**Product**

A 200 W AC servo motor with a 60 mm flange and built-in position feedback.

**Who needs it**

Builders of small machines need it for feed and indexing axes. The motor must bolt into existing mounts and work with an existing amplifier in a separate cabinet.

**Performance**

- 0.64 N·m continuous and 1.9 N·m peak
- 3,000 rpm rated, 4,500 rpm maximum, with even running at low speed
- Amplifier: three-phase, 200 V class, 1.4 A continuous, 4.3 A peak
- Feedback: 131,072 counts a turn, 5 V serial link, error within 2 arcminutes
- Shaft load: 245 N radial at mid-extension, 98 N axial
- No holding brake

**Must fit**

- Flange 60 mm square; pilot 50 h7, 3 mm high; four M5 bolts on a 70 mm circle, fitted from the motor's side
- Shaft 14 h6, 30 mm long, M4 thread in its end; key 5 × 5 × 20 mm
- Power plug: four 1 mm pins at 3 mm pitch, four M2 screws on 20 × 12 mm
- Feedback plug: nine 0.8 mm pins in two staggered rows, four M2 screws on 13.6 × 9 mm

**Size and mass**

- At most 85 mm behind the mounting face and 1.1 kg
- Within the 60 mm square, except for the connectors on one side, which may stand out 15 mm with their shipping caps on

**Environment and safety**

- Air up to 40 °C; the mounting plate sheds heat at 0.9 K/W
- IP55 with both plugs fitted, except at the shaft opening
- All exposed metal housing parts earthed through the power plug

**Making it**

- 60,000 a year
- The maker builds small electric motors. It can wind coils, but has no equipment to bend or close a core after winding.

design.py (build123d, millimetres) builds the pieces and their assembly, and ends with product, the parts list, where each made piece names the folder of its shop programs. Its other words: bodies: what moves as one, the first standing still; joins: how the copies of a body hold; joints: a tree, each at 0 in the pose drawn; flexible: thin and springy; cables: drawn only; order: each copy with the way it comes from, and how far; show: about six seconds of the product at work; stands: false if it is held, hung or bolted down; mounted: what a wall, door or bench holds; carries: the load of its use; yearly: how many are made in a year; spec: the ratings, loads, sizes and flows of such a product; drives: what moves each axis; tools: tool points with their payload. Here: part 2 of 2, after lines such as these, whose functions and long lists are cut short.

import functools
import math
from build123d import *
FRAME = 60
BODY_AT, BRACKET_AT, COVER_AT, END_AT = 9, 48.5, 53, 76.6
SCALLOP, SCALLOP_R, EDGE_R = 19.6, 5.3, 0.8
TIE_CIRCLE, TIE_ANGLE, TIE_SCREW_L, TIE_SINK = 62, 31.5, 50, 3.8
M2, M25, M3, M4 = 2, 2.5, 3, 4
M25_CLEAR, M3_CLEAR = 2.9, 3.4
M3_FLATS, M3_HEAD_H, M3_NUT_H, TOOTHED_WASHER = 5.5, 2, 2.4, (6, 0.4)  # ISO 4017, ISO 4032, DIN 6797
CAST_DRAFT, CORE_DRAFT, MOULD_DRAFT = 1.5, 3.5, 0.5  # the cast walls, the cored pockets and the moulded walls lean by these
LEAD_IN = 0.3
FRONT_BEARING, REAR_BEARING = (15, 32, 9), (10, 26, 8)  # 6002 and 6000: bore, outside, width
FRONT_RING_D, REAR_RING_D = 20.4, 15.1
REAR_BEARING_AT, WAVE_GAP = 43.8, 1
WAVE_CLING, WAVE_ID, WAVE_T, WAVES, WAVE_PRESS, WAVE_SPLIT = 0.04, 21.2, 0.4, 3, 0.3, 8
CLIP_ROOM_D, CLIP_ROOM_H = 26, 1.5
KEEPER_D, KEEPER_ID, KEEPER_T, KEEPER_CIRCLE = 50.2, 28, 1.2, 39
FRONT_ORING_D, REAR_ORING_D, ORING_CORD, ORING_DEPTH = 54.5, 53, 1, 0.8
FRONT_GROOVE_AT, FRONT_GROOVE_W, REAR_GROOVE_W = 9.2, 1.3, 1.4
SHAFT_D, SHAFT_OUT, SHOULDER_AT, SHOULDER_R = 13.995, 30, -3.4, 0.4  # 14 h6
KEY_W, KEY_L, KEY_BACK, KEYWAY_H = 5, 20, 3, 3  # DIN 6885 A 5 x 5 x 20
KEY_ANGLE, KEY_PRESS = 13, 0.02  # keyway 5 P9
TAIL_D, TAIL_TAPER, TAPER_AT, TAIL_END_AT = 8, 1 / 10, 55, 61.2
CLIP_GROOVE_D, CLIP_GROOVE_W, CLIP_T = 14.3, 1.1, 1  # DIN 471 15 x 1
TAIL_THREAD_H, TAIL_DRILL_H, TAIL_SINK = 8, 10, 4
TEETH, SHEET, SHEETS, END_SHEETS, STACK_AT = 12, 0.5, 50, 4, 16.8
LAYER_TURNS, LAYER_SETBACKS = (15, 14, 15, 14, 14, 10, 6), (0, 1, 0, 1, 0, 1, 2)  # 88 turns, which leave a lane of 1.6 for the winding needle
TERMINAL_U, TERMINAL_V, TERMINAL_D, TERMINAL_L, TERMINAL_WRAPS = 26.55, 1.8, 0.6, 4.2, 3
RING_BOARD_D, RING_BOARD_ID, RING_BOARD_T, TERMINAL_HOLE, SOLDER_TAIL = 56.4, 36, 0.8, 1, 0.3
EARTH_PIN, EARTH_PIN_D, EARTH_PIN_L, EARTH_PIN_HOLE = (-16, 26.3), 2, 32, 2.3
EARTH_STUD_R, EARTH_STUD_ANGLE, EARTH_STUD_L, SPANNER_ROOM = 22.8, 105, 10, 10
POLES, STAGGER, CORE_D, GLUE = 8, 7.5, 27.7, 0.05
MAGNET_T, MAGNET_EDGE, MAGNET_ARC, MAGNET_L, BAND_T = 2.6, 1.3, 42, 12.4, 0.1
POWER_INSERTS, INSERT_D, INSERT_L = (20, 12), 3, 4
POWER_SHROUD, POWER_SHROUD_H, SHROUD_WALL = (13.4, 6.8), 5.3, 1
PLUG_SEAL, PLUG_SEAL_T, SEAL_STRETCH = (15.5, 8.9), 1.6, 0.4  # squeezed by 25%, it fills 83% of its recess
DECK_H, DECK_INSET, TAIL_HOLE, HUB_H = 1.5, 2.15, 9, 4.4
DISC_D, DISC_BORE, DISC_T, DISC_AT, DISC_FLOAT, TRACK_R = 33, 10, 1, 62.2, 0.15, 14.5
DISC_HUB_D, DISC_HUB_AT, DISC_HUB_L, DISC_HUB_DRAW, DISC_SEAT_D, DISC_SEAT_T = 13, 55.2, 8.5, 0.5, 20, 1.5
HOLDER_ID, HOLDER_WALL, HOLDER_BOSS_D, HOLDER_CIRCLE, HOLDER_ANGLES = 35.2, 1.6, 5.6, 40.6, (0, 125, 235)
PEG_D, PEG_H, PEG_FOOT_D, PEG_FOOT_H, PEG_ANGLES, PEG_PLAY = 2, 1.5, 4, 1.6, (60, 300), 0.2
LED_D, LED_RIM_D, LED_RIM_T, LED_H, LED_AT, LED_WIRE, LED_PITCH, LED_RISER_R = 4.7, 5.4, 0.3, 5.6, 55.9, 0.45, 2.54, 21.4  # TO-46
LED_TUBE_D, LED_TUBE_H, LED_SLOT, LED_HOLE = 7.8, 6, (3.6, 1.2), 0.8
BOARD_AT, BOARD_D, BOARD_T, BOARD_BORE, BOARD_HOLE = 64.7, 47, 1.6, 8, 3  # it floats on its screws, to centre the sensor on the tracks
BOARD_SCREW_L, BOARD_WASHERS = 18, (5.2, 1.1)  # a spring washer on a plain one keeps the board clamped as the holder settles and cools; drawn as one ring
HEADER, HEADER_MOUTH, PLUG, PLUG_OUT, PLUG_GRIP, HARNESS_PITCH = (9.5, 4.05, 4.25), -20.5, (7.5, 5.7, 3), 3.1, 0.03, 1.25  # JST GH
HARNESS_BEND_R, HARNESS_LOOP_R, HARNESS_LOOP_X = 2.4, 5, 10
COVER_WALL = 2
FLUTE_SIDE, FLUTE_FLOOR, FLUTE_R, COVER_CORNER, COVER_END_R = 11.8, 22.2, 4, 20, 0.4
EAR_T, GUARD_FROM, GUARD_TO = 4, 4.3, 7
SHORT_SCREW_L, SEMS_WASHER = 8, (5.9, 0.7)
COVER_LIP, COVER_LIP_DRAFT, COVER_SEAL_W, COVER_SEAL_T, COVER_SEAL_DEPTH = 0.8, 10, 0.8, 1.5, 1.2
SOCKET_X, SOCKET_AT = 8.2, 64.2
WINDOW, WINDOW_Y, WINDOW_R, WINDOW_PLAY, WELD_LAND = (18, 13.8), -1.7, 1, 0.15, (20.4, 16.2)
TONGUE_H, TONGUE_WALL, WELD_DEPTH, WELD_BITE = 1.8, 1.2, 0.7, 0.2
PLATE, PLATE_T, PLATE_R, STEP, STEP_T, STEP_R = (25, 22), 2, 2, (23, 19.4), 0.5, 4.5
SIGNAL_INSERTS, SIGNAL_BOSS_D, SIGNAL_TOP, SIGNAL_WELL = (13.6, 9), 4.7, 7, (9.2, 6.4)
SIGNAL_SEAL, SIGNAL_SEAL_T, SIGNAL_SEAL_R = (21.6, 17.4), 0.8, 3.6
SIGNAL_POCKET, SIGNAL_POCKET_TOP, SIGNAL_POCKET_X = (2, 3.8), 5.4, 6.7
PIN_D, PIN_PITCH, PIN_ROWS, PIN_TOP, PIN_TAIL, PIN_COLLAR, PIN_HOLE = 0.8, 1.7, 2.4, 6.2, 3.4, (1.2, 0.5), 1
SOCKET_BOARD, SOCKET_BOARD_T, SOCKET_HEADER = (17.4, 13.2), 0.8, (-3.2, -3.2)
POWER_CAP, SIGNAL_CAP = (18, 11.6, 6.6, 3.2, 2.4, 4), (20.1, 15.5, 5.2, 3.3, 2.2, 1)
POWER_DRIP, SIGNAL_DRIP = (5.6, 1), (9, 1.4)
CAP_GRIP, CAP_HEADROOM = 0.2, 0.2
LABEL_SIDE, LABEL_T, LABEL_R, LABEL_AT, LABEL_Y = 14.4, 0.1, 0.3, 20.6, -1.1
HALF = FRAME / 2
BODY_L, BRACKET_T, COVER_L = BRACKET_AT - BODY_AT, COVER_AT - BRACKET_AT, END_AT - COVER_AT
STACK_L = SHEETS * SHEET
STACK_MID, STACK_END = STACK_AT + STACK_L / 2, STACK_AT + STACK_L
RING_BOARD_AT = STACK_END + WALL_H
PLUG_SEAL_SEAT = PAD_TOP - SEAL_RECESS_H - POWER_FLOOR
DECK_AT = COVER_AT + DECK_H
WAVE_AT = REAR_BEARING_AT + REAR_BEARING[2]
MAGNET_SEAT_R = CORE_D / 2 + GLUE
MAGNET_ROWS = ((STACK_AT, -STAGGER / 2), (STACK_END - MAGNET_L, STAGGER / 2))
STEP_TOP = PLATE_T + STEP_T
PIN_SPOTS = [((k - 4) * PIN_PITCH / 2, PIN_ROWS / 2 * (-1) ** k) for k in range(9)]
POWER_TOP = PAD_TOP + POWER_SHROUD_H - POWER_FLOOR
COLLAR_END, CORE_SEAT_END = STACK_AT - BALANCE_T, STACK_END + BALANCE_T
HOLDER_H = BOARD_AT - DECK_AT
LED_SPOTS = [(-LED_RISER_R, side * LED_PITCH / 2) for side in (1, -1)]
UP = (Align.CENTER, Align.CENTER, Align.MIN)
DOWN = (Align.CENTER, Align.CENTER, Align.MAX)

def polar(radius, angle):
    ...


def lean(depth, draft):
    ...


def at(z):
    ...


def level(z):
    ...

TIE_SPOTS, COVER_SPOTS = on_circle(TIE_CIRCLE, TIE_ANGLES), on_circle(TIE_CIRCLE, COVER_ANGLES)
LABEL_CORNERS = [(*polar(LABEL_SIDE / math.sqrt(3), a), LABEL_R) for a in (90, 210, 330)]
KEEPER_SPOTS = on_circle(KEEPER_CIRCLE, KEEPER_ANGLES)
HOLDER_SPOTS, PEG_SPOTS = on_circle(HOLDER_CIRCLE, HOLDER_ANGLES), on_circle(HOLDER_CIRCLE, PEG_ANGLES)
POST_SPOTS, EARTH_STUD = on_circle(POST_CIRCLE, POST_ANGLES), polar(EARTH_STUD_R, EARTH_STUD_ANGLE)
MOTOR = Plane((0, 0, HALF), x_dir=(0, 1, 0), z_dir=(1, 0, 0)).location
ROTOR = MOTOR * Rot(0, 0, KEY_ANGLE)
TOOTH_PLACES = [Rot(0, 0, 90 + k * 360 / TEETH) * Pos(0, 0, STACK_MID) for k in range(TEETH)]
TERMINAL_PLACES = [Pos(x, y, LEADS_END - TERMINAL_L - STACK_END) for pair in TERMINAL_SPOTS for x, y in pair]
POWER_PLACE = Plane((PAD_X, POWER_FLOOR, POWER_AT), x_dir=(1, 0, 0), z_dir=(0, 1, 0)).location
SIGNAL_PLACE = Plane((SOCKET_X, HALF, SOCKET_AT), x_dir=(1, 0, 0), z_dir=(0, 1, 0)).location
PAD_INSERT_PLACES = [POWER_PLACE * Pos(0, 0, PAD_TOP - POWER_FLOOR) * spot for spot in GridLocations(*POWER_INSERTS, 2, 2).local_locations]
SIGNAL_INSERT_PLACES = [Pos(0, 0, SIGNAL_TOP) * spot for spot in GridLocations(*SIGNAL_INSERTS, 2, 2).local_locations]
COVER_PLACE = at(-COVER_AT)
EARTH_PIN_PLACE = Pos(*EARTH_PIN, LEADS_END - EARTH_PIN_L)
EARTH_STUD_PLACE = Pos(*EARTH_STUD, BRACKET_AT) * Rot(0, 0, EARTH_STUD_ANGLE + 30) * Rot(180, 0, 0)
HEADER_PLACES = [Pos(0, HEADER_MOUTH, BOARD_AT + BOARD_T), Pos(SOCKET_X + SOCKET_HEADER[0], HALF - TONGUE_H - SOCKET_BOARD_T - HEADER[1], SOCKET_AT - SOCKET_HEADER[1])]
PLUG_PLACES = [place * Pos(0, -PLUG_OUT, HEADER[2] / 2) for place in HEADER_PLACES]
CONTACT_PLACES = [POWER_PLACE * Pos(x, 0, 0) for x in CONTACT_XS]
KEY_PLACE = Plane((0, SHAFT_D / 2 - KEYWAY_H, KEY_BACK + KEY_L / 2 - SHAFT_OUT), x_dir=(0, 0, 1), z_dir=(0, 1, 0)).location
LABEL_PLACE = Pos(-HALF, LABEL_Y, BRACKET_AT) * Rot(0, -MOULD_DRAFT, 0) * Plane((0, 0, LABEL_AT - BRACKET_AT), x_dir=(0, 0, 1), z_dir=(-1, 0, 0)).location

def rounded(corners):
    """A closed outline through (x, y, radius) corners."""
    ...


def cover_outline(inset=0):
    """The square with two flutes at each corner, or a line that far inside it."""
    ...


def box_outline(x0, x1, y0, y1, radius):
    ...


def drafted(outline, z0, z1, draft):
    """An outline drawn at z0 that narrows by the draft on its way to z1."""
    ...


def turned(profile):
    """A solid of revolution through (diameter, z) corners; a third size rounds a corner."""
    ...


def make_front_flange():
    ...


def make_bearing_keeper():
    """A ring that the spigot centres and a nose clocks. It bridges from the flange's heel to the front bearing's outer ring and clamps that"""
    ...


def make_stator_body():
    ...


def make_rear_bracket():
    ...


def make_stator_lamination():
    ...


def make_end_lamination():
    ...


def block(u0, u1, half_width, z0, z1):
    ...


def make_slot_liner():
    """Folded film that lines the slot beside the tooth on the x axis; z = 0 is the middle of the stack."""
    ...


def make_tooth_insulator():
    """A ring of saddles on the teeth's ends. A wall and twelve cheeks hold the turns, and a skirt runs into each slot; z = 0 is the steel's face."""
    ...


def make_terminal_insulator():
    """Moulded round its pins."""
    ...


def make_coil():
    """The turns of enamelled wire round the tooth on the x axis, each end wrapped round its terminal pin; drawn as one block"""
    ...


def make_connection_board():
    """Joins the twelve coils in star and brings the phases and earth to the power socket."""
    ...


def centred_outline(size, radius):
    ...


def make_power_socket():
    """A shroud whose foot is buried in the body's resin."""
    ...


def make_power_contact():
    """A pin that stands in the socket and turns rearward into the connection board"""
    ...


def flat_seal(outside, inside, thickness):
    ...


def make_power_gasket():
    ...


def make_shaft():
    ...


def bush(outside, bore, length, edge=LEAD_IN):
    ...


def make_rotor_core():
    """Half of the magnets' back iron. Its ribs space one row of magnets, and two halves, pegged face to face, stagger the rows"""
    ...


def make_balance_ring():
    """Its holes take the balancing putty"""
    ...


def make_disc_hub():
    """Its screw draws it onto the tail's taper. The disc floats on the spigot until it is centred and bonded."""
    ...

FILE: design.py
def holder_hollows():
    """The emitter's seat and the slot for its leads, both open to the bracket."""
    rim_top = LED_AT + LED_RIM_T - DECK_AT
    seat = turned([(0, 0), (LED_RIM_D + 0.3, 0), (LED_RIM_D + 0.2, rim_top), (LED_D + 0.15, rim_top), (LED_D + 0.06, LED_TUBE_H), (0, LED_TUBE_H)])
    return [Pos(-TRACK_R, 0, 0) * seat, block(-LED_RISER_R, -TRACK_R, LED_SLOT[0] / 2, 0, LED_SLOT[1])]


def holder_screw_hole():
    return turned([(0, 0), (M25_CLEAR + 2 * lean(HOLDER_H, MOULD_DRAFT), 0), (M25_CLEAR, HOLDER_H), (0, HOLDER_H)])


def make_encoder_holder():
    """A dust ring round the disc that carries the emitter and the board."""
    inner, outer, slope = HOLDER_ID, HOLDER_ID + 2 * HOLDER_WALL, 2 * lean(HOLDER_H, MOULD_DRAFT + 0.25)
    post = lambda d, h: turned([(0, 0), (d, 0), (d - 2 * lean(h, 1), h), (0, h)])
    with BuildPart() as holder:
        add(turned([(inner, 0), (outer, 0), (outer - slope, HOLDER_H), (inner + slope, HOLDER_H)]))
        boss, foot, tube = post(HOLDER_BOSS_D, HOLDER_H), post(PEG_FOOT_D, PEG_FOOT_H), post(LED_TUBE_D, LED_TUBE_H)
        with Locations(HOLDER_SPOTS):
            add(boss)
        with Locations(PEG_SPOTS):
            add(foot)
            Cylinder((PEG_D - PEG_PLAY) / 2, PEG_H, align=DOWN)
        chamfer(holder.edges().group_by(Axis.Z)[0], LEAD_IN)
        with Locations((-TRACK_R, 0)):
            add(tube)
        add(drafted(box_outline(-inner / 2 - 1, -TRACK_R, -LED_SLOT[0] / 2 - 1, LED_SLOT[0] / 2 + 1, 0.3), 0, LED_SLOT[1] + HOLDER_WALL, 1))
        add(holder_hollows(), mode=Mode.SUBTRACT)
        bore = holder_screw_hole()
        with Locations(HOLDER_SPOTS):
            add(bore, mode=Mode.SUBTRACT)
    return holder.part


def make_encoder_board():
    with BuildPart() as board:
        with BuildSketch():
            Circle(BOARD_D / 2)
            Circle(BOARD_BORE / 2, mode=Mode.SUBTRACT)
            with Locations(HOLDER_SPOTS):
                Circle(BOARD_HOLE / 2, mode=Mode.SUBTRACT)
            with Locations(LED_SPOTS):
                Circle(LED_HOLE / 2, mode=Mode.SUBTRACT)
        extrude(amount=BOARD_T)
    return board.part


# Encoder cover and its socket


def screw_recesses():
    """Room for the tie screws' heads, in front of the guard tabs."""
    flute = drafted(box_outline(FLUTE_SIDE - 0.1, FRAME, FLUTE_FLOOR - 0.1, FRAME, FLUTE_R), GUARD_FROM, -1, -1)
    return [Rot(0, 0, 90 * k) * flute for k in range(4)]


def cover_hollows():
    """The room inside, the gasket's rebate and the ears' screw holes."""
    room = drafted(cover_outline(COVER_WALL), 0, COVER_L - COVER_WALL, MOULD_DRAFT)
    room = room.fillet(COVER_END_R, room.edges().group_by(Axis.Z)[-1])
    hole = turned([(0, 0), (M3_CLEAR + 0.1, 0), (M3_CLEAR, EAR_T), (0, EAR_T)])
    return [room, drafted(cover_outline(COVER_LIP), 0, COVER_SEAL_DEPTH, COVER_LIP_DRAFT), *(Pos(x, y, 0) * hole for x, y in COVER_SPOTS)]


def cover_window():
    """The well under the socket, through which the harness comes in."""
    return COVER_PLACE * SIGNAL_PLACE * Pos(0, WINDOW_Y) * drafted(centred_outline(WINDOW, WINDOW_R), 0, FLUTE_FLOOR + COVER_WALL - HALF, 1)


def make_encoder_cover():
    well_side, well_end = SOCKET_X + WINDOW[0] / 2 + COVER_WALL, SOCKET_AT - COVER_AT - WINDOW_Y + WINDOW[1] / 2 + COVER_WALL
    with BuildPart() as cover:
        add(drafted(cover_outline(), 0, COVER_L, MOULD_DRAFT))
        fillet(cover.edges().group_by(Axis.Z)[-1], COVER_END_R)
        ear = drafted(box_outline(-SCALLOP, 3 - FLUTE_SIDE, FLUTE_FLOOR - 1, HALF, EDGE_R), 0, EAR_T, MOULD_DRAFT)
        guard = drafted(box_outline(FLUTE_SIDE - 3, SCALLOP, FLUTE_FLOOR - 1, HALF, EDGE_R), 0, GUARD_TO, MOULD_DRAFT)
        with PolarLocations(0, 4):
            add(ear)
            add(guard)
        # the far flute is filled under the socket
        add(drafted(box_outline(FLUTE_SIDE - 3, min(well_side, SCALLOP), FLUTE_FLOOR - 1, HALF, EDGE_R), 0, well_end, MOULD_DRAFT))
        # level land on which the socket is welded
        add(COVER_PLACE * SIGNAL_PLACE * Pos(0, WINDOW_Y) * Solid.extrude(centred_outline(WELD_LAND, WINDOW_R), (0, 0, -1)))
        add(screw_recesses(), mode=Mode.SUBTRACT)
        add(cover_hollows(), mode=Mode.SUBTRACT)
        add(cover_window(), mode=Mode.SUBTRACT)
    return cover.part


def make_cover_gasket():
    return flat_seal(cover_outline(DECK_INSET - COVER_SEAL_W), cover_outline(DECK_INSET), COVER_SEAL_T)  # it hugs the deck


def signal_shroud(grow=0):
    """The plan of the encoder socket's shroud: a bar at each end for the inserts, and the pins' well between."""
    x, y = ((size + SIGNAL_BOSS_D) / 2 + grow for size in SIGNAL_INSERTS)
    waist_x, waist_y, r = x - SIGNAL_BOSS_D - 2 * grow, SIGNAL_WELL[1] / 2 + SHROUD_WALL + grow, SIGNAL_BOSS_D / 2 - 0.2 + grow
    side = [(waist_x, -waist_y, 0.4), (waist_x, -y, r), (x, -y, r), (x, y, r), (waist_x, y, r), (waist_x, waist_y, 0.4)]
    return rounded(side + [(-px, -py, pr) for px, py, pr in side])


def signal_hollows():
    """The pins' well, keyed by one blunt corner; the tongue's inside and a pocket in each bar are cored out."""
    x, y = (size / 2 for size in SIGNAL_WELL)
    well = drafted(rounded([(-x, -y, 0.4), (x, -y, 0.4), (x, y, 1.6), (-x, y, 0.4)]), SIGNAL_TOP, STEP_TOP - 0.5, 1)
    pocket = drafted(centred_outline(SIGNAL_POCKET, 0.8), -TONGUE_H, SIGNAL_POCKET_TOP, 1)
    inside = drafted(centred_outline([size - 2 * TONGUE_WALL for size in WINDOW], WINDOW_R / 2), -TONGUE_H, -PIN_COLLAR[1], 1)
    return [well, Pos(0, WINDOW_Y) * inside, *(Pos(side * SIGNAL_POCKET_X, 0, 0) * pocket for side in (1, -1))]


def weld_tongue():
    """A shear joint for the ultrasonic weld: the tongue's end pilots in the window, and its wider root melts into the window's wall all round."""
    grown = lambda by: Pos(0, WINDOW_Y) * centred_outline([size + 2 * by for size in WINDOW], WINDOW_R + by)
    root = WELD_BITE - lean(WELD_DEPTH, 1)
    pilot_from = -WELD_DEPTH - root - WINDOW_PLAY
    return [drafted(grown(WELD_BITE), 0, -WELD_DEPTH, 1), drafted(grown(root), -WELD_DEPTH, pilot_from, 45), drafted(grown(-WINDOW_PLAY), pilot_from, -TONGUE_H, 10)]


def make_signal_socket():
    with BuildPart() as socket:
        add(drafted(centred_outline(PLATE, PLATE_R), 0, PLATE_T, 1))
        add(drafted(centred_outline(STEP, STEP_R), PLATE_T, STEP_TOP, 1))
        add(drafted(signal_shroud(), STEP_TOP, SIGNAL_TOP, MOULD_DRAFT + 0.25))
        add(weld_tongue())
        add(signal_hollows(), mode=Mode.SUBTRACT)
        with Locations(SIGNAL_INSERT_PLACES):
            Cylinder(INSERT_D / 2, INSERT_L, align=DOWN, mode=Mode.SUBTRACT)
        pin = make_signal_pin()
        with Locations(PIN_SPOTS):
            add(pin, mode=Mode.SUBTRACT)
    return socket.part


def signal_pin_profile():
    collar, thick = PIN_COLLAR
    return [(0, -PIN_TAIL), (PIN_D / 2, -PIN_TAIL), (PIN_D, 0.2 - PIN_TAIL), (PIN_D, 0), (collar, 0), (collar, thick), (PIN_D, thick), (PIN_D, PIN_TOP - 0.2), (PIN_D / 2, PIN_TOP), (0, PIN_TOP)]


def make_signal_pin():
    """Its collar anchors it in the socket's floor"""
    with BuildPart() as pin:
        add(turned(signal_pin_profile()))
    return pin.part


def socket_board_outline():
    return Pos(0, WINDOW_Y) * centred_outline(SOCKET_BOARD, WINDOW_R - WINDOW_PLAY)


def make_socket_board():
    """Soldered on the pins' tails before the socket is welded in. It carries the harness's second header"""
    outline = socket_board_outline()
    with BuildPart() as board:
        with BuildSketch():
            add(outline)
            with Locations(PIN_SPOTS):
                Circle(PIN_HOLE / 2, mode=Mode.SUBTRACT)
        extrude(amount=SOCKET_BOARD_T)
    return board.part


def make_signal_gasket():
    plan = [size + SIGNAL_BOSS_D - SEAL_STRETCH for size in SIGNAL_INSERTS]
    return flat_seal(centred_outline(SIGNAL_SEAL, SIGNAL_SEAL_R), centred_outline(plan, SIGNAL_BOSS_D / 2 - 0.2), SIGNAL_SEAL_T)


# Caps and label


def cap_room(plan, radius, height):
    return drafted(centred_outline([size - 2 * CAP_GRIP for size in plan], radius), 0, height + CAP_HEADROOM, 1)


def power_cap_room():
    return cap_room(POWER_SHROUD, 0.6, POWER_TOP - PLUG_SEAL_SEAT - PLUG_SEAL_T)


def signal_cap_room():
    return cap_room([size + SIGNAL_BOSS_D for size in SIGNAL_INSERTS], SIGNAL_BOSS_D / 2 - 0.2, SIGNAL_TOP - STEP_TOP - SIGNAL_SEAL_T)


def cap(size, drip, room):
    (length, width, height, corner, crown, slope), (drip_d, drip_h) = size, drip
    with BuildPart(mode=Mode.PRIVATE) as piece:
        add(drafted(centred_outline((length, width), corner), 0, height, slope))
        fillet(piece.edges().group_by(Axis.Z)[-1], crown)
        with BuildSketch(Plane.XZ):
            with BuildLine():
                Spline((0, height + drip_h), (drip_d / 2, height), tangents=((1, 0), (1, -0.1)))
                Polyline((drip_d / 2, height), (0, height), (0, height + drip_h))
            make_face()
        revolve(axis=Axis.Z)
        add(room, mode=Mode.SUBTRACT)
    return piece.part


def make_power_cap():
    return cap(POWER_CAP, POWER_DRIP, power_cap_room())


def make_signal_cap():
    return cap(SIGNAL_CAP, SIGNAL_DRIP, signal_cap_room())


def make_label():
    """The hot-surface sticker: plain yellow film, without its print."""
    with BuildPart() as label:
        with BuildSketch():
            add(rounded(LABEL_CORNERS))
        extrude(amount=LABEL_T)
    return label.part


# Bought pieces


def make_key():
    with BuildPart() as key:
        with BuildSketch():
            SlotOverall(KEY_L, KEY_W)
        extrude(amount=KEY_W)
        chamfer(key.edges().filter_by(Plane.XY), 0.2)
    return key.part


def make_inner_ring(bearing, ring_d):
    return bush(ring_d, bearing[0], bearing[2], 0.2)


def make_outer_ring(bearing, ring_d):
    """The outer ring with its balls and seals, which stand back from the faces."""
    _, outside, width = bearing
    land, c = outside - 4.4, LEAD_IN
    return turned([(ring_d + 0.04, c), (land, c), (land, 0), (outside - 2 * c, 0), (outside, c), (outside, width - c), (outside - 2 * c, width), (land, width), (land, width - c), (ring_d + 0.04, width - c)])


def make_snap_ring():
    with BuildPart() as ring:
        with BuildSketch():
            with Locations((0, -0.4)):
                Circle(CLIP_GROOVE_D / 2 + 1.8)
            with Locations([(side * 2.1, 8.6) for side in (1, -1)]):
                RectangleRounded(3.2, 3.8, 1.2)
                Circle(0.85, mode=Mode.SUBTRACT)
            Circle(CLIP_GROOVE_D / 2, mode=Mode.SUBTRACT)
            Rectangle(1, CLIP_ROOM_D, align=(Align.CENTER, Align.MIN), mode=Mode.SUBTRACT)
        extrude(amount=CLIP_T)
    return ring.part


def make_wave_washer():
    """A split ring that springs out against its bore and stays there. It is 1.8 high when free, and is drawn only a little higher than its gap"""
    swing, steps = (WAVE_GAP + WAVE_PRESS - WAVE_T) / 2, 12 * WAVES
    angles = [WAVE_SPLIT / 2 + (360 - WAVE_SPLIT) * k / steps for k in range(steps + 1)]
    rim = lambda d: Edge.make_spline([Vector(*polar(d / 2, a), swing * (1 - math.cos(math.radians(WAVES * a)))) for a in angles])
    with BuildPart() as washer:
        add(Solid.extrude(Face.make_surface_from_curves(rim(WAVE_ID), rim(REAR_BEARING[1] + WAVE_CLING)), (0, 0, WAVE_T)))
    return washer.part


def make_magnet():
    """Thickest in the middle, for a sinusoidal field."""
    half = MAGNET_ARC / 2
    with BuildPart() as magnet:
        with BuildSketch():
            with BuildLine():
                seat = ThreePointArc(*(polar(MAGNET_SEAT_R, a) for a in (-half, 0, half)))
                crown = ThreePointArc(polar(MAGNET_SEAT_R + MAGNET_EDGE, -half), (MAGNET_SEAT_R + MAGNET_T, 0), polar(MAGNET_SEAT_R + MAGNET_EDGE, half))
                Line(seat @ 0, crown @ 0)
                Line(seat @ 1, crown @ 1)
            make_face()
        extrude(amount=MAGNET_L)
    return magnet.part


def tube(outside, bore, length):
    return turned([(bore, 0), (outside, 0), (outside, length), (bore, length)])


def make_magnet_band():
    crown_d = 2 * (MAGNET_SEAT_R + MAGNET_T)
    return tube(crown_d + 2 * BAND_T, crown_d, STACK_L)


def make_code_disc():
    return tube(DISC_D, DISC_BORE, DISC_T)


def make_emitter():
    """An infrared LED in a can, whose lens makes its light parallel; its leads run out under the dust ring and up to the board."""
    run, top = DECK_AT + LED_SLOT[1] / 2 - LED_AT, BOARD_AT + BOARD_T + SOLDER_TAIL - LED_AT
    with BuildPart() as led:
        Cylinder(LED_RIM_D / 2, LED_RIM_T, align=UP)
        Cylinder(LED_D / 2, LED_H, align=UP)
        fillet(led.edges().sort_by(Axis.Z)[-1], LED_D / 4)
        for x, y in LED_SPOTS:
            with BuildLine() as path:
                FilletPolyline((0, y, 0), (0, y, run), (x + TRACK_R, y, run), (x + TRACK_R, y, top), radius=LED_WIRE)
            with BuildSketch():
                with Locations((0, y)):
                    Circle(LED_WIRE / 2)
            sweep(path=path.line)
    return led.part


def make_header():
    """A keyed header, its mouth at y = 0. The side-entry type stands on its side, the top-entry type on its back."""
    with BuildPart() as header:
        Box(*HEADER, align=(Align.CENTER, Align.MIN, Align.MIN))
        with Locations((0, -PLUG_OUT, HEADER[2] / 2)):
            add(make_plug(PLUG_GRIP), mode=Mode.SUBTRACT)
    return header.part


def make_plug(narrower=0):
    width, length, height = PLUG[0] - narrower, *PLUG[1:]
    with BuildPart(mode=Mode.PRIVATE) as plug:
        Box(width - 1, length, height, align=(Align.CENTER, Align.MIN, Align.CENTER))
        with Locations((0, 0, -height / 4)):
            Box(width, length, height / 2, align=(Align.CENTER, Align.MIN, Align.CENTER))
    return plug.part


def make_terminal_pin():
    """Pointed at both ends."""
    c = TERMINAL_D / 3
    return turned([(0, 0), (c, 0), (TERMINAL_D, c), (TERMINAL_D, TERMINAL_L - c), (c, TERMINAL_L), (0, TERMINAL_L)])


def make_earth_pin():
    """Springs into every lamination and earths it; the resin then buries both its ends. Drawn sprung shut and empty"""
    return bush(EARTH_PIN_D, EARTH_PIN_D - 1, EARTH_PIN_L, 0.2)


def hexagon(height):
    """An M3 head or nut, standing on z = 0."""
    c = LEAD_IN
    with BuildPart(mode=Mode.PRIVATE) as head:
        with BuildSketch():
            RegularPolygon(M3_FLATS / 2, 6, major_radius=False)
        extrude(amount=height)
        add(turned([(0, 0), (M3_FLATS - 0.1, 0), (M3_FLATS + 1, c), (M3_FLATS + 1, height - c), (M3_FLATS - 0.1, height), (0, height)]), mode=Mode.INTERSECT)
    return head.part


def make_earth_stud():
    """A brass bolt whose head is soldered on the connection board and moulded in, flush with the body's rear face. It also clocks the bracket."""
    with BuildPart() as stud:
        add(hexagon(M3_HEAD_H))
        Cylinder(M3 / 2, EARTH_STUD_L, align=DOWN)
        chamfer(stud.edges().sort_by(Axis.Z)[0], 0.12 * M3)
    return stud.part


def make_earth_nut():
    """A nut with a captive toothed washer, whose underside is z = 0."""
    (washer_d, washer_t), body = TOOTHED_WASHER, hexagon(M3_NUT_H)
    with BuildPart() as nut:
        Cylinder(washer_d / 2, washer_t, align=UP)
        add(at(washer_t) * body)
        Cylinder(M3 / 2, washer_t + M3_NUT_H, align=UP, mode=Mode.SUBTRACT)
    return nut.part


def make_o_ring(bore):
    with BuildPart() as ring:
        Torus((bore + ORING_CORD) / 2, ORING_CORD / 2)
    return ring.part


def make_insert():
    with BuildPart() as insert:
        Cylinder(INSERT_D / 2, INSERT_L, align=DOWN)
        Cylinder(M2 / 2, INSERT_L, align=DOWN, mode=Mode.SUBTRACT)
    return insert.part


def make_pan_screw(size, length):
    """ISO 7045, with its cross recess."""
    head_d, head_h = {M25: (5, 2.1), M3: (5.6, 2.4)}[size]
    tip = 0.12 * size
    with BuildPart() as screw:
        with BuildSketch(Plane.XZ):
            with BuildLine():
                Polyline((0.29 * head_d, head_h), (0, head_h), (0, -length), (size / 2 - tip, -length), (size / 2, tip - length), (size / 2, 0), (head_d / 2, 0), (head_d / 2, 0.4 * head_h))
                TangentArc((head_d / 2, 0.4 * head_h), (0.29 * head_d, head_h), tangent=(0, 1))
            make_face()
        revolve(axis=Axis.Z)
        for plane in (Plane.XZ, Plane.YZ):
            with BuildSketch(plane):
                Polygon((-size / 2, head_h + 0.1), (-size / 6, 0.3 * head_h), (size / 6, 0.3 * head_h), (size / 2, head_h + 0.1), align=None)
            extrude(amount=size / 9, both=True, mode=Mode.SUBTRACT)
    return screw.part


def make_sems_screw(size, length, washer):
    """A pan head screw with a captive lock washer, whose underside is z = 0."""
    washer_d, washer_t = washer
    screw = make_pan_screw(size, length)
    with BuildPart() as sems:
        Cylinder(washer_d / 2, washer_t, align=UP)
        with Locations((0, 0, washer_t)):
            add(screw)
    return sems.part


def make_button_screw(length):
    """ISO 7380 M2.5."""
    with BuildPart() as screw:
        add(turned([(0, -length), (1.9, -length), (M25, 0.3 - length), (M25, 0), (4.7, 0), (4.7, 0.2), (4.3, 0.56), (3.3, 1.1), (1.9, 1.4), (0, 1.4)]))
        with BuildSketch(level(1.4)):
            RegularPolygon(0.75, 6, major_radius=False)
        extrude(amount=-1, mode=Mode.SUBTRACT)
    return screw.part


if __name__ == "__main__":
    sheet, end_sheet, liner, coil, terminal = make_stator_lamination(), make_end_lamination(), make_slot_liner(), make_coil(), make_terminal_pin()
    core_half, magnet, balance_ring = make_rotor_core(), make_magnet(), make_balance_ring()
    contact, pin, insert, plug = make_power_contact(), make_signal_pin(), make_insert(), make_plug()
    tie_screw, cover_screw = make_sems_screw(M3, TIE_SCREW_L, TOOTHED_WASHER), make_sems_screw(M3, SHORT_SCREW_L, SEMS_WASHER)
    board_screw, keeper_screw = make_sems_screw(M25, BOARD_SCREW_L, BOARD_WASHERS), make_button_screw(6)
    sheet_places = [at(STACK_AT + k * SHEET) for k in range(SHEETS)]
    core_places = [Rot(0, 0, -STAGGER / 2) * at(STACK_AT), Rot(0, 0, STAGGER / 2) * at(STACK_END) * Rot(180, 0, 0)]
    assembly = Compound(children=[
        MOTOR * make_front_flange(),  # Front flange-1
        MOTOR * at(BODY_AT) * make_stator_body(),  # Stator body-1
        MOTOR * at(BRACKET_AT) * make_rear_bracket(),  # Rear bracket-1
        MOTOR * at(COVER_AT) * make_encoder_cover(),  # Encoder cover-1
        MOTOR * LABEL_PLACE * make_label(),  # Label-1
        *[MOTOR * Pos(x, y, COVER_AT) * tie_screw for x, y in TIE_SPOTS],  # Tie screw
        *[MOTOR * Pos(x, y, COVER_AT + EAR_T) * cover_screw for x, y in COVER_SPOTS],  # Cover screw
        MOTOR * at(FRONT_GROOVE_AT + FRONT_GROOVE_W / 2) * make_o_ring(FRONT_ORING_D),  # Front O-ring-1
        MOTOR * at(BRACKET_AT - ORING_DEPTH / 2) * make_o_ring(REAR_ORING_D),  # O-ring-1
        MOTOR * at(COVER_AT) * make_cover_gasket(),  # Cover gasket-1
        *[MOTOR * place * sheet for place in sheet_places[END_SHEETS:-END_SHEETS]],  # Stator lamination
        *[MOTOR * place * end_sheet for place in (*sheet_places[:END_SHEETS], *sheet_places[-END_SHEETS:])],  # End lamination
        *[MOTOR * place * liner for place in TOOTH_PLACES],  # Slot liner
        MOTOR * at(STACK_AT) * Rot(180, 0, 0) * make_tooth_insulator(),  # Tooth insulator-1
        MOTOR * at(STACK_END) * make_terminal_insulator(),  # Terminal insulator-1
        *[MOTOR * at(STACK_END) * place * terminal for place in TERMINAL_PLACES],  # Terminal pin
        *[MOTOR * place * coil for place in TOOTH_PLACES],  # Coil
        MOTOR * at(RING_BOARD_AT) * make_connection_board(),  # Connection board-1
        MOTOR * EARTH_PIN_PLACE * make_earth_pin(),  # Earth pin-1
        MOTOR * EARTH_STUD_PLACE * make_earth_stud(),  # Earth stud-1
        MOTOR * Pos(*EARTH_STUD, DECK_AT) * make_earth_nut(),  # Earth nut-1
        MOTOR * POWER_PLACE * make_power_socket(),  # Power socket-1
        *[MOTOR * place * contact for place in CONTACT_PLACES],  # Power contact
        MOTOR * POWER_PLACE * at(PLUG_SEAL_SEAT) * make_power_gasket(),  # Power gasket-1
        MOTOR * POWER_PLACE * at(PLUG_SEAL_SEAT + PLUG_SEAL_T) * make_power_cap(),  # Power cap-1
        *[MOTOR * place * insert for place in PAD_INSERT_PLACES],  # Insert
        ROTOR * make_shaft(),  # Shaft-1
        ROTOR * KEY_PLACE * make_key(),  # Key-1
        *[ROTOR * place * core_half for place in core_places],  # Rotor core
        *[ROTOR * Rot(0, 0, skew + k * 360 / POLES) * at(z) * magnet for z, skew in MAGNET_ROWS for k in range(POLES)],  # Magnet
        ROTOR * at(STACK_AT) * make_magnet_band(),  # Magnet band-1
        *[ROTOR * at(z) * balance_ring for z in (COLLAR_END, STACK_END)],  # Balance ring
        ROTOR * make_inner_ring(FRONT_BEARING, FRONT_RING_D),  # Front bearing inner-1
        MOTOR * make_outer_ring(FRONT_BEARING, FRONT_RING_D),  # Front bearing outer-1
        ROTOR * at(-CLIP_T) * make_snap_ring(),  # Snap ring-1
        MOTOR * at(BODY_AT) * make_bearing_keeper(),  # Bearing keeper-1
        *[MOTOR * Pos(x, y, BODY_AT + KEEPER_T) * keeper_screw for x, y in KEEPER_SPOTS],  # Keeper screw
        ROTOR * at(REAR_BEARING_AT) * make_inner_ring(REAR_BEARING, REAR_RING_D),  # Rear bearing inner-1

        MOTOR * at(REAR_BEARING_AT) * make_outer_ring(REAR_BEARING, REAR_RING_D),  # Rear bearing outer-1
        MOTOR * at(WAVE_AT) * make_wave_washer(),  # Wave washer-1
        ROTOR * at(DISC_HUB_AT) * make_disc_hub(),  # Disc hub-1
        ROTOR * at(DISC_AT) * make_code_disc(),  # Code disc-1
        ROTOR * at(DISC_HUB_AT + DISC_HUB_L) * make_pan_screw(M3, SHORT_SCREW_L),  # Hub screw-1
        MOTOR * at(DECK_AT) * make_encoder_holder(),  # Encoder holder-1
        MOTOR * Pos(-TRACK_R, 0, LED_AT) * make_emitter(),  # Emitter-1
        MOTOR * at(BOARD_AT) * make_encoder_board(),  # Encoder board-1
        *[MOTOR * Pos(x, y, BOARD_AT + BOARD_T) * board_screw for x, y in HOLDER_SPOTS],  # Board screw
        MOTOR * HEADER_PLACES[0] * make_header(),  # Harness header-1
        MOTOR * HEADER_PLACES[1] * make_header(),  # Socket header-1
        *[MOTOR * place * plug for place in PLUG_PLACES],  # Harness plug
        MOTOR * SIGNAL_PLACE * at(-TONGUE_H - SOCKET_BOARD_T) * make_socket_board(),  # Socket board-1
        MOTOR * SIGNAL_PLACE * make_signal_socket(),  # Signal socket-1
        *[MOTOR * SIGNAL_PLACE * Pos(x, y) * pin for x, y in PIN_SPOTS],  # Signal pin
        *[MOTOR * SIGNAL_PLACE * place * insert for place in SIGNAL_INSERT_PLACES],  # Insert
        MOTOR * SIGNAL_PLACE * at(STEP_TOP) * make_signal_gasket(),  # Signal gasket-1
        MOTOR * SIGNAL_PLACE * at(STEP_TOP + SIGNAL_SEAL_T) * make_signal_cap(),  # Signal cap-1
    ])


def world(x, y, z):
    """A point of the motor's frame in the product's."""
    return [z, x, y + HALF]


def way(x, y, z):
    return [z, x, y]


def copies(name, first, last=None):
    return [f"{name}-{k}" for k in (range(first, last + 1) if last else range(1, first + 1))]


def harness_wire(k, colour):
    """From the encoder board's plug to the socket's. Its S behind the board lets the cover be held 50 off while the first is plugged in."""
    start, end = (place.position for place in PLUG_PLACES)
    bend, r, reach, aside = HARNESS_BEND_R, HARNESS_LOOP_R, HARNESS_LOOP_X, (k - 2) * HARNESS_PITCH
    back, y = start.Z + 2 * bend, start.Y + 2 * r
    loop = [(0, start.Y, 90), (0, y - r, 90), (r, y, 0), (reach, y, 0), (reach + r, y + r, 90), (reach, y + 2 * r, 180), (-reach, y + 2 * r, 180),
            (-reach - r, y + 3 * r, 90), (-reach, y + 4 * r, 0), (end.X - r, y + 4 * r, 0), (end.X, y + 5 * r, 90)]
    points = [((aside, start.Y, start.Z), (0, -1, 0)), ((aside, start.Y - bend, start.Z + bend), (0, 0, 1)),
              *(((px + polar(aside, heading - 90)[0], py + polar(aside, heading - 90)[1], back), (*polar(1, heading), 0)) for px, py, heading in loop),
              ((end.X + aside, end.Y, end.Z), (0, 1, 0))]
    return {"d": 0.8, "finish": f"{colour} plastic", "through": [["frame", world(*p), way(*d)] for p, d in points]}


def made(folder, material, finish, **more):
    return {"folder": folder, "material": material, "finish": finish, **more}


def put(names, source=None, travel=None, **more):
    return {"put": [names] if isinstance(names, str) else names, **({"from": source, "travel": travel} if source else {}), **more}


FRONT, REAR, TOP, SIDE = [-1, 0, 0], [1, 0, 0], [0, 0, 1], [0, -1, 0]
LAMINATIONS = [*copies("End lamination", END_SHEETS), *copies("Stator lamination", SHEETS - 2 * END_SHEETS), *copies("End lamination", END_SHEETS + 1, 2 * END_SHEETS)]
LINERS, INSULATORS, TERMINAL_PINS = copies("Slot liner", TEETH), ["Tooth insulator-1", "Terminal insulator-1"], copies("Terminal pin", 2 * TEETH)
COILS, MAGNETS, CORES = copies("Coil", TEETH), copies("Magnet", 2 * POLES), copies("Rotor core", 2)
MAGNET_WAYS = [way(*polar(1, KEY_ANGLE + skew + k * 360 / POLES), 0) for _, skew in MAGNET_ROWS for k in range(POLES)]
CONTACTS, PINS, PAD_INSERTS, SOCKET_INSERTS = copies("Power contact", 4), copies("Signal pin", 9), copies("Insert", 4), copies("Insert", 5, 8)
BEARING_FRONT, BEARING_REAR = ["Front bearing inner-1", "Front bearing outer-1"], ["Rear bearing inner-1", "Rear bearing outer-1"]

product = {
    "name": "AC servo motor, 200 W, 60 mm flange",
    "yearly": 60000,
    "pieces": {
        "Front flange": made("front_flange", "aluminium A380", "aluminium"),
        "Stator body": made("stator_body", "bakelite", "#1c1c1c plastic"),
        "Rear bracket": made("rear_bracket", "aluminium A380", "#1c1c1c paint"),
        "Encoder cover": made("encoder_cover", "PBT-GF30", "#1c1c1c plastic"),
        "Label": made("label", "PET", "#e8dc50 plastic"),
        "Cover gasket": made("cover_gasket", "rubber FKM", "black rubber"),
        "Stator lamination": made("stator_lamination", "electrical steel M400-50A", "steel"),
        "End lamination": made("end_lamination", "electrical steel M400-50A", "steel"),
        "Tooth insulator": made("tooth_insulator", "PBT-GF30", "white plastic"),
        "Terminal insulator": made("terminal_insulator", "PBT-GF30", "white plastic"),
        "Connection board": made("connection_board", "FR4", "green plastic"),
        "Power socket": made("power_socket", "PBT-GF30 V0", "#1c1c1c plastic"),
        "Power contact": made("power_contact", "brass C260", "gold"),
        "Power gasket": made("power_gasket", "rubber FKM", "black rubber"),
        "Power cap": made("power_cap", "TPE", "#101010 plastic"),
        "Shaft": made("shaft", "steel C45", "steel", threads=[{"male": False, "d": M3, "pitch": 0.5, "from": [0, 0, TAIL_END_AT], "to": [0, 0, TAIL_END_AT - TAIL_THREAD_H]}]),
        "Rotor core": made("rotor_core", "sintered steel", "steel"),
        "Balance ring": made("balance_ring", "brass C260", "brass"),
        "Bearing keeper": made("bearing_keeper", "structural steel S355", "zinc steel"),
        "Disc hub": made("disc_hub", "aluminium 6061-T6", "aluminium"),
        "Encoder holder": made("encoder_holder", "PBT-GF30", "black plastic"),
        "Encoder board": made("encoder_board", "FR4", "green plastic"),
        "Socket board": made("socket_board", "FR4", "green plastic"),
        "Signal socket": made("signal_socket", "PBT-GF30", "#1c1c1c plastic"),
        "Signal pin": made("signal_pin", "brass C260", "gold"),
        "Signal gasket": made("signal_gasket", "rubber NBR", "black rubber"),
        "Signal cap": made("signal_cap", "TPE", "#101010 plastic"),
        # Film, wire and tape are bought on the roll: the maker's machines fold the liners, and wind the coils and the band in place
        "Slot liner": {"bought": "slot insulation NMN 0.15, class F: aramid paper on polyester film, 26 wide", "material": "aramid paper", "finish": "white plastic", "grams": 0.12},
        "Coil": {"bought": f"enamelled copper wire 0.4, class H: {sum(LAYER_TURNS)} turns, needle-wound on the tooth", "material": "copper", "finish": "copper", "grams": 7},
        "Terminal pin": {"bought": "bobbin pin 0.6 x 4.2, tinned", "material": "phosphor bronze", "finish": "tin", "grams": 0.01},
        "Magnet band": {"bought": "glass-fibre banding tape 0.1, resin-impregnated", "material": "glass fibre", "finish": "#d9c98a plastic", "grams": 0.5},
        "Key": {"bought": "parallel key DIN 6885 A 5x5x20", "material": "steel C45", "finish": "steel", "grams": 3.7},
        "Magnet": {"bought": "NdFeB N48SH arc magnet 2.6 x 12.4, nickel-plated, unmagnetised", "material": "neodymium", "finish": "nickel", "grams": 2.2},
        "Code disc": {"bought": "chrome-on-glass code disc 33 x 10 x 1, 256 lines with nonius tracks", "material": "glass", "finish": "clear", "grams": 1.9},
        "Emitter": {"bought": "collimated infrared encoder LED TO-46 850 nm 20 mA, to 125 C", "material": "steel", "finish": "nickel", "grams": 0.4},
        "Harness header": {"bought": "JST SM05B-GHS-TB header, 5 poles 1 A, to 105 C", "material": "PA6", "finish": "white plastic", "grams": 0.2},
        "Socket header": {"bought": "JST BM05B-GHS-TBT header, 5 poles 1 A, to 105 C", "material": "PA6", "finish": "white plastic", "grams": 0.2},
        "Harness plug": {"bought": "JST GHR-05V-S keyed plug, 5 poles 1 A, to 105 C", "material": "PA6", "finish": "white plastic", "grams": 0.1},
        "Earth pin": {"bought": "coiled spring pin ISO 8750 2x32, tinned", "material": "spring steel", "finish": "tin", "grams": 0.5},
        "Earth stud": {"bought": "hexagon bolt DIN 933 M3x10, tinned brass", "material": "brass", "finish": "tin", "grams": 0.9,
                       "threads": [{"male": True, "d": M3, "pitch": 0.5, "from": [0, 0, 0], "to": [0, 0, -EARTH_STUD_L]}]},
        "Earth nut": {"bought": "hexagon nut M3 with captive toothed washer", "material": "steel", "finish": "zinc steel", "grams": 0.4,
                      "threads": [{"male": False, "d": M3, "pitch": 0.5, "from": [0, 0, 0], "to": [0, 0, TOOTHED_WASHER[1] + M3_NUT_H]}]},
        "Snap ring": {"bought": "circlip DIN 471 15x1", "material": "spring steel", "finish": "blackened steel", "grams": 0.7, "flexible": True},
        "Wave washer": {"bought": "split wave spring washer 26 x 21.2 x 0.4 that clings in the bore of a 6000 bearing, 1.8 free, 45 N at 1", "material": "spring steel", "finish": "blackened steel", "grams": 0.55, "flexible": True},
        # Both bearings are ordered with non-contact seals (2RZ) and a motor grease for 150 C: polyurea in ester oil of 70 to 100 mm2/s
        "Front bearing inner": {"bought": "BEARING 6002"},
        "Front bearing outer": {"bought": "BEARING 6002"},
        "Rear bearing inner": {"bought": "BEARING 6000"},
        "Rear bearing outer": {"bought": "BEARING 6000"},
        "Front O-ring": {"bought": "ORING 54.5x1", "material": "rubber FKM"},
        "O-ring": {"bought": "ORING 53x1", "material": "rubber FKM"},
        "Insert": {"bought": "INSERT M2x4", "finish": "nickel"},
        # Hub, board and keeper screws go in with a drop of removable thread-locker; the joins leave it out
        "Tie screw": {"bought": "long pan head screw with captive toothed washer DIN 6900-4 M3x50", "material": "steel", "finish": "nickel", "grams": 3.2,
                      "threads": [{"male": True, "d": M3, "pitch": 0.5, "from": [0, 0, 0], "to": [0, 0, TOOTHED_WASHER[1] - TIE_SCREW_L]}]},
        "Cover screw": {"bought": "pan head screw with captive spring washer DIN 6900-2 M3x8", "material": "steel", "finish": "nickel", "grams": 0.9,
                        "threads": [{"male": True, "d": M3, "pitch": 0.5, "from": [0, 0, 0], "to": [0, 0, SEMS_WASHER[1] - SHORT_SCREW_L]}]},
        "Hub screw": {"bought": "ISO7045 M3x8", "finish": "zinc steel"},
        "Board screw": {"bought": "pan head screw with captive spring and plain washers JIS B 1188 M2.5x18", "material": "steel", "finish": "zinc steel", "grams": 0.9,
                        "threads": [{"male": True, "d": M25, "pitch": 0.45, "from": [0, 0, 0], "to": [0, 0, BOARD_WASHERS[1] - BOARD_SCREW_L]}]},
        "Keeper screw": {"bought": "ISO7380 M2.5x6"},
    },
    "bodies": {
        "frame": ["Front flange-1"],
        "rotor": ["Shaft-1", "Key-1", *CORES, *MAGNETS, "Magnet band-1", *copies("Balance ring", 2), "Front bearing inner-1", "Rear bearing inner-1",
                  "Snap ring-1", "Disc hub-1", "Code disc-1", "Hub screw-1"],
    },
    "joins": [
        *[[a, b, "glue"] for a, b in zip(LAMINATIONS[1:], LAMINATIONS)],  # the sheet's own bonding varnish
        *[[coil, name, "tie"] for coil in COILS for name in INSULATORS],
        *[["Terminal insulator-1", name, "overmould"] for name in TERMINAL_PINS],
        *[[COILS[k // 2], name, "solder"] for k, name in enumerate(TERMINAL_PINS)],
        *[[name, "Connection board-1", "solder"] for name in (*TERMINAL_PINS, *CONTACTS, "Earth pin-1", "Earth stud-1")],
        *[["Earth pin-1", name, "press"] for name in LAMINATIONS],
        *[["Power socket-1", name, "overmould"] for name in CONTACTS],
        *[["Stator body-1", name, "overmould"] for name in (*LAMINATIONS, *LINERS, *INSULATORS, *TERMINAL_PINS, *COILS, *CONTACTS, *PAD_INSERTS,
                                                           "Earth pin-1", "Earth stud-1", "Connection board-1", "Power socket-1")],
        *[["Signal socket-1", name, "overmould"] for name in (*PINS, *SOCKET_INSERTS)],
        ["Signal socket-1", "Encoder cover-1", "weld"],  # ultrasonic, all round
        *[[name, "Socket board-1", "solder"] for name in (*PINS, "Socket header-1")],
        ["Power gasket-1", "Power socket-1", "press"],
        ["Signal gasket-1", "Signal socket-1", "press"],
        ["Power cap-1", "Power socket-1", "press"],
        ["Signal cap-1", "Signal socket-1", "press"],
        ["Wave washer-1", "Rear bracket-1", "press"],
        ["Label-1", "Stator body-1", "glue"],
        ["Key-1", "Shaft-1", "press"],
        *[[name, "Shaft-1", "press"] for name in CORES],
        [*CORES, "glue"],
        *[[name, CORES[k // POLES], "glue"] for k, name in enumerate(MAGNETS)],
        *[[name, core, "glue"] for name, core in zip(copies("Balance ring", 2), CORES)],
        *[["Magnet band-1", name, "glue"] for name in MAGNETS],
        ["Front bearing inner-1", "Shaft-1", "press"],
        ["Rear bearing inner-1", "Shaft-1", "press"],
        ["Snap ring-1", "Shaft-1", "snap"],
        ["Code disc-1", "Disc hub-1", "glue"],
        ["Emitter-1", "Encoder holder-1", "glue"],
        ["Emitter-1", "Encoder board-1", "solder"],
        ["Harness header-1", "Encoder board-1", "solder"],
        *[[name, header, "press"] for name, header in zip(copies("Harness plug", 2), ("Harness header-1", "Socket header-1"))],  # the plug's own latch, which a hand undoes
    ],
    "joints": [{"name": "shaft", "type": "hinge", "on": "frame", "moves": "rotor", "at": world(0, 0, 0), "axis": [1, 0, 0]}],
    # Direct drive, rated at 3,000 rpm, 4,500 at most. With hot magnets the winding gives its rated torque at 1.4 A and its peak at 4.3 A.
    "drives": [{"joint": "shaft", "by": ["Stator lamination-12", "Magnet-1"], "rated": 0.64, "peak": 1.9, "speed": 27000, "brake": False}],
    # A motor has no payload: this is the shaft's rated radial load of 245 N
    "tools": [{"on": "Shaft-1", "at": world(0, 0, -SHAFT_OUT / 2), "payload_kg": 25}],
    # Supply, from an amplifier in a cabinet of its own, which has the fuses and the current limit, and whose stop button cuts the three phases:
    #   U, V, W: 200 V class, 1.4 A rated and 4.3 A peak, by the power socket's 1 mm contacts and the connection board to the coils.
    #   Earth: first contact and connection board; from there the earth pin to every sheet, the earth stud to the rear bracket, and the tie screws, whose washers bite through its paint, to the flange.
    #   5 V, 0.15 A: by the encoder socket, its board and the harness (red, black) to the encoder board, its emitter and its 3.3 V regulator.
    #   Position and the encoder's temperature, interpolator, controller, RS-485 driver, harness (blue, white); the grey wire is the screen.
    "cables": [harness_wire(k, colour) for k, colour in enumerate(("red", "black", "blue", "white", "grey"))],
    "order": [
        put("Front flange-1"),
        {"group": "shaft", "steps": [put("Shaft-1"), put(BEARING_FRONT, FRONT, 45), put("Snap ring-1", FRONT, 35)]},
        put("@shaft", REAR, 45),
        put("Bearing keeper-1", REAR, 55),
        put(copies("Keeper screw", 3), REAR, 60),
        put("Front O-ring-1", REAR, 55),
        # The magnets are bonded unmagnetised. The banded pack is then magnetised and balanced on a mandrel.
        {"group": "rotor pack", "steps": [
            put(CORES[0]),
            put(CORES[1], REAR, 5),
            *[put(name, source, 10) for name, source in zip(MAGNETS, MAGNET_WAYS)],
            put("Balance ring-1", FRONT, 5),
            put("Balance ring-2", REAR, 5),
            put("Magnet band-1", in_place="wound")]},
        # The shaft stands on its nose under the press, so the front bearing takes no load.
        put("@rotor pack", REAR, 50),
        put(BEARING_REAR, REAR, 25),
        {"group": "stator", "steps": [
            put(LAMINATIONS[0]),
            *[put(name, REAR, 5) for name in LAMINATIONS[1:]],
            put("Earth pin-1", REAR, 35),
            put("Tooth insulator-1", FRONT, 10),
            {"group": "terminals", "steps": [put("Terminal insulator-1"), put(TERMINAL_PINS, REAR, 5)]},
            put("@terminals", REAR, 10),
            put(LINERS, REAR, 35),
            put(COILS, in_place="wound"),
            {"group": "connection board", "steps": [put("Connection board-1"), put("Earth stud-1", REAR, 5)]},
            put("@connection board", REAR, 10),
            # Contacts, pins and inserts stand in the mould, and rear insulator, sockets and body are moulded round them; the steps list them as put in
            {"group": "power socket", "steps": [put("Power socket-1"), put(CONTACTS, [0, 0, -1], 10)]},
            put("@power socket", FRONT, 35),
            put("Stator body-1", FRONT, 45),
            put(PAD_INSERTS, TOP, 10)]},
        # A slide lowers the stator while the shaft stands between centres, which take the magnets' side pull. The heat ring leads, then the spigot, then the peg.
        put("@stator", REAR, 60),
        put("O-ring-1", REAR, 15),
        {"group": "bracket", "steps": [put("Rear bracket-1"), put("Wave washer-1", FRONT, 12)]},
        put("@bracket", REAR, 20),
        put(copies("Tie screw", 4), REAR, 55),
        put("Earth nut-1", REAR, 10),
        put("Cover gasket-1", REAR, 20),
        {"group": "holder", "steps": [put("Encoder holder-1"), put("Emitter-1", FRONT, 15)]},
        put("@holder", REAR, 15),
        put("Disc hub-1", REAR, 15),
        put("Hub screw-1", REAR, 10),
        # The disc is nudged on the turning shaft until a camera sees its tracks run true within 0.005, and its glue is then set by light.
        put("Code disc-1", REAR, 10),
        # The board is shifted until its signals are best, and screwed down. The controller then stores the angle between the disc's zero and the magnets.
        {"group": "board", "steps": [put("Encoder board-1"), put("Harness header-1", REAR, 5)]},
        put("@board", REAR, 10),
        put(copies("Board screw", 3), REAR, 20),
        {"group": "cover", "steps": [
            put("Encoder cover-1"),
            {"group": "signal socket", "steps": [
                put("Signal socket-1"),
                put(PINS, TOP, 12),
                put(SOCKET_INSERTS, TOP, 10),
                {"group": "socket board", "steps": [put("Socket board-1"), put("Socket header-1", [0, 0, -1], 5)]},
                put("@socket board", [0, 0, -1], 5),
                put("Harness plug-2", [0, 0, -1], 5)]},
            put("@signal socket", TOP, 15)]},
        put("Harness plug-1", [0, 0, -1], 5),
        put("@cover", REAR, 25),
        put(copies("Cover screw", 4), REAR, 30),
        put(["Power gasket-1", "Signal gasket-1"], TOP, 10),
        put(["Power cap-1", "Signal cap-1"], TOP, 10),
        put("Key-1", way(*polar(1, 90 + KEY_ANGLE), 0), 10),
        put("Label-1", SIDE, 10),
    ],
    "show": [{"move": {"shaft": 90}, "seconds": 0.6}, {"move": {"shaft": 180}, "seconds": 0.6}, {"move": {"shaft": 270}, "seconds": 0.6}, {"move": {"shaft": 360}, "seconds": 0.6},
             {"move": {"shaft": 1440}, "seconds": 1.8}, {"move": {"shaft": 0}, "seconds": 2.2}],
    "carries": [{"on": ["Shaft-1"], "newtons": 245}],
    "stands": False,
    "mounted": ["Front flange-1"],
    "spec": {"size": [SHAFT_OUT + END_AT, FRAME, None], "grams": 940, "volts": 200, "watts": 200, "ip": 55, "mates": [["Front flange-1", "PCD 70"]],
             "loads": [{"on": "Shaft-1", "newtons": 245, "way": [0, 0, -1], "at": world(0, 0, -SHAFT_OUT / 2)}, {"on": "Shaft-1", "newtons": 98, "way": [1, 0, 0], "at": world(0, 0, -SHAFT_OUT)},
                       {"joint": "shaft", "newton_metres": 1.9}]},
}
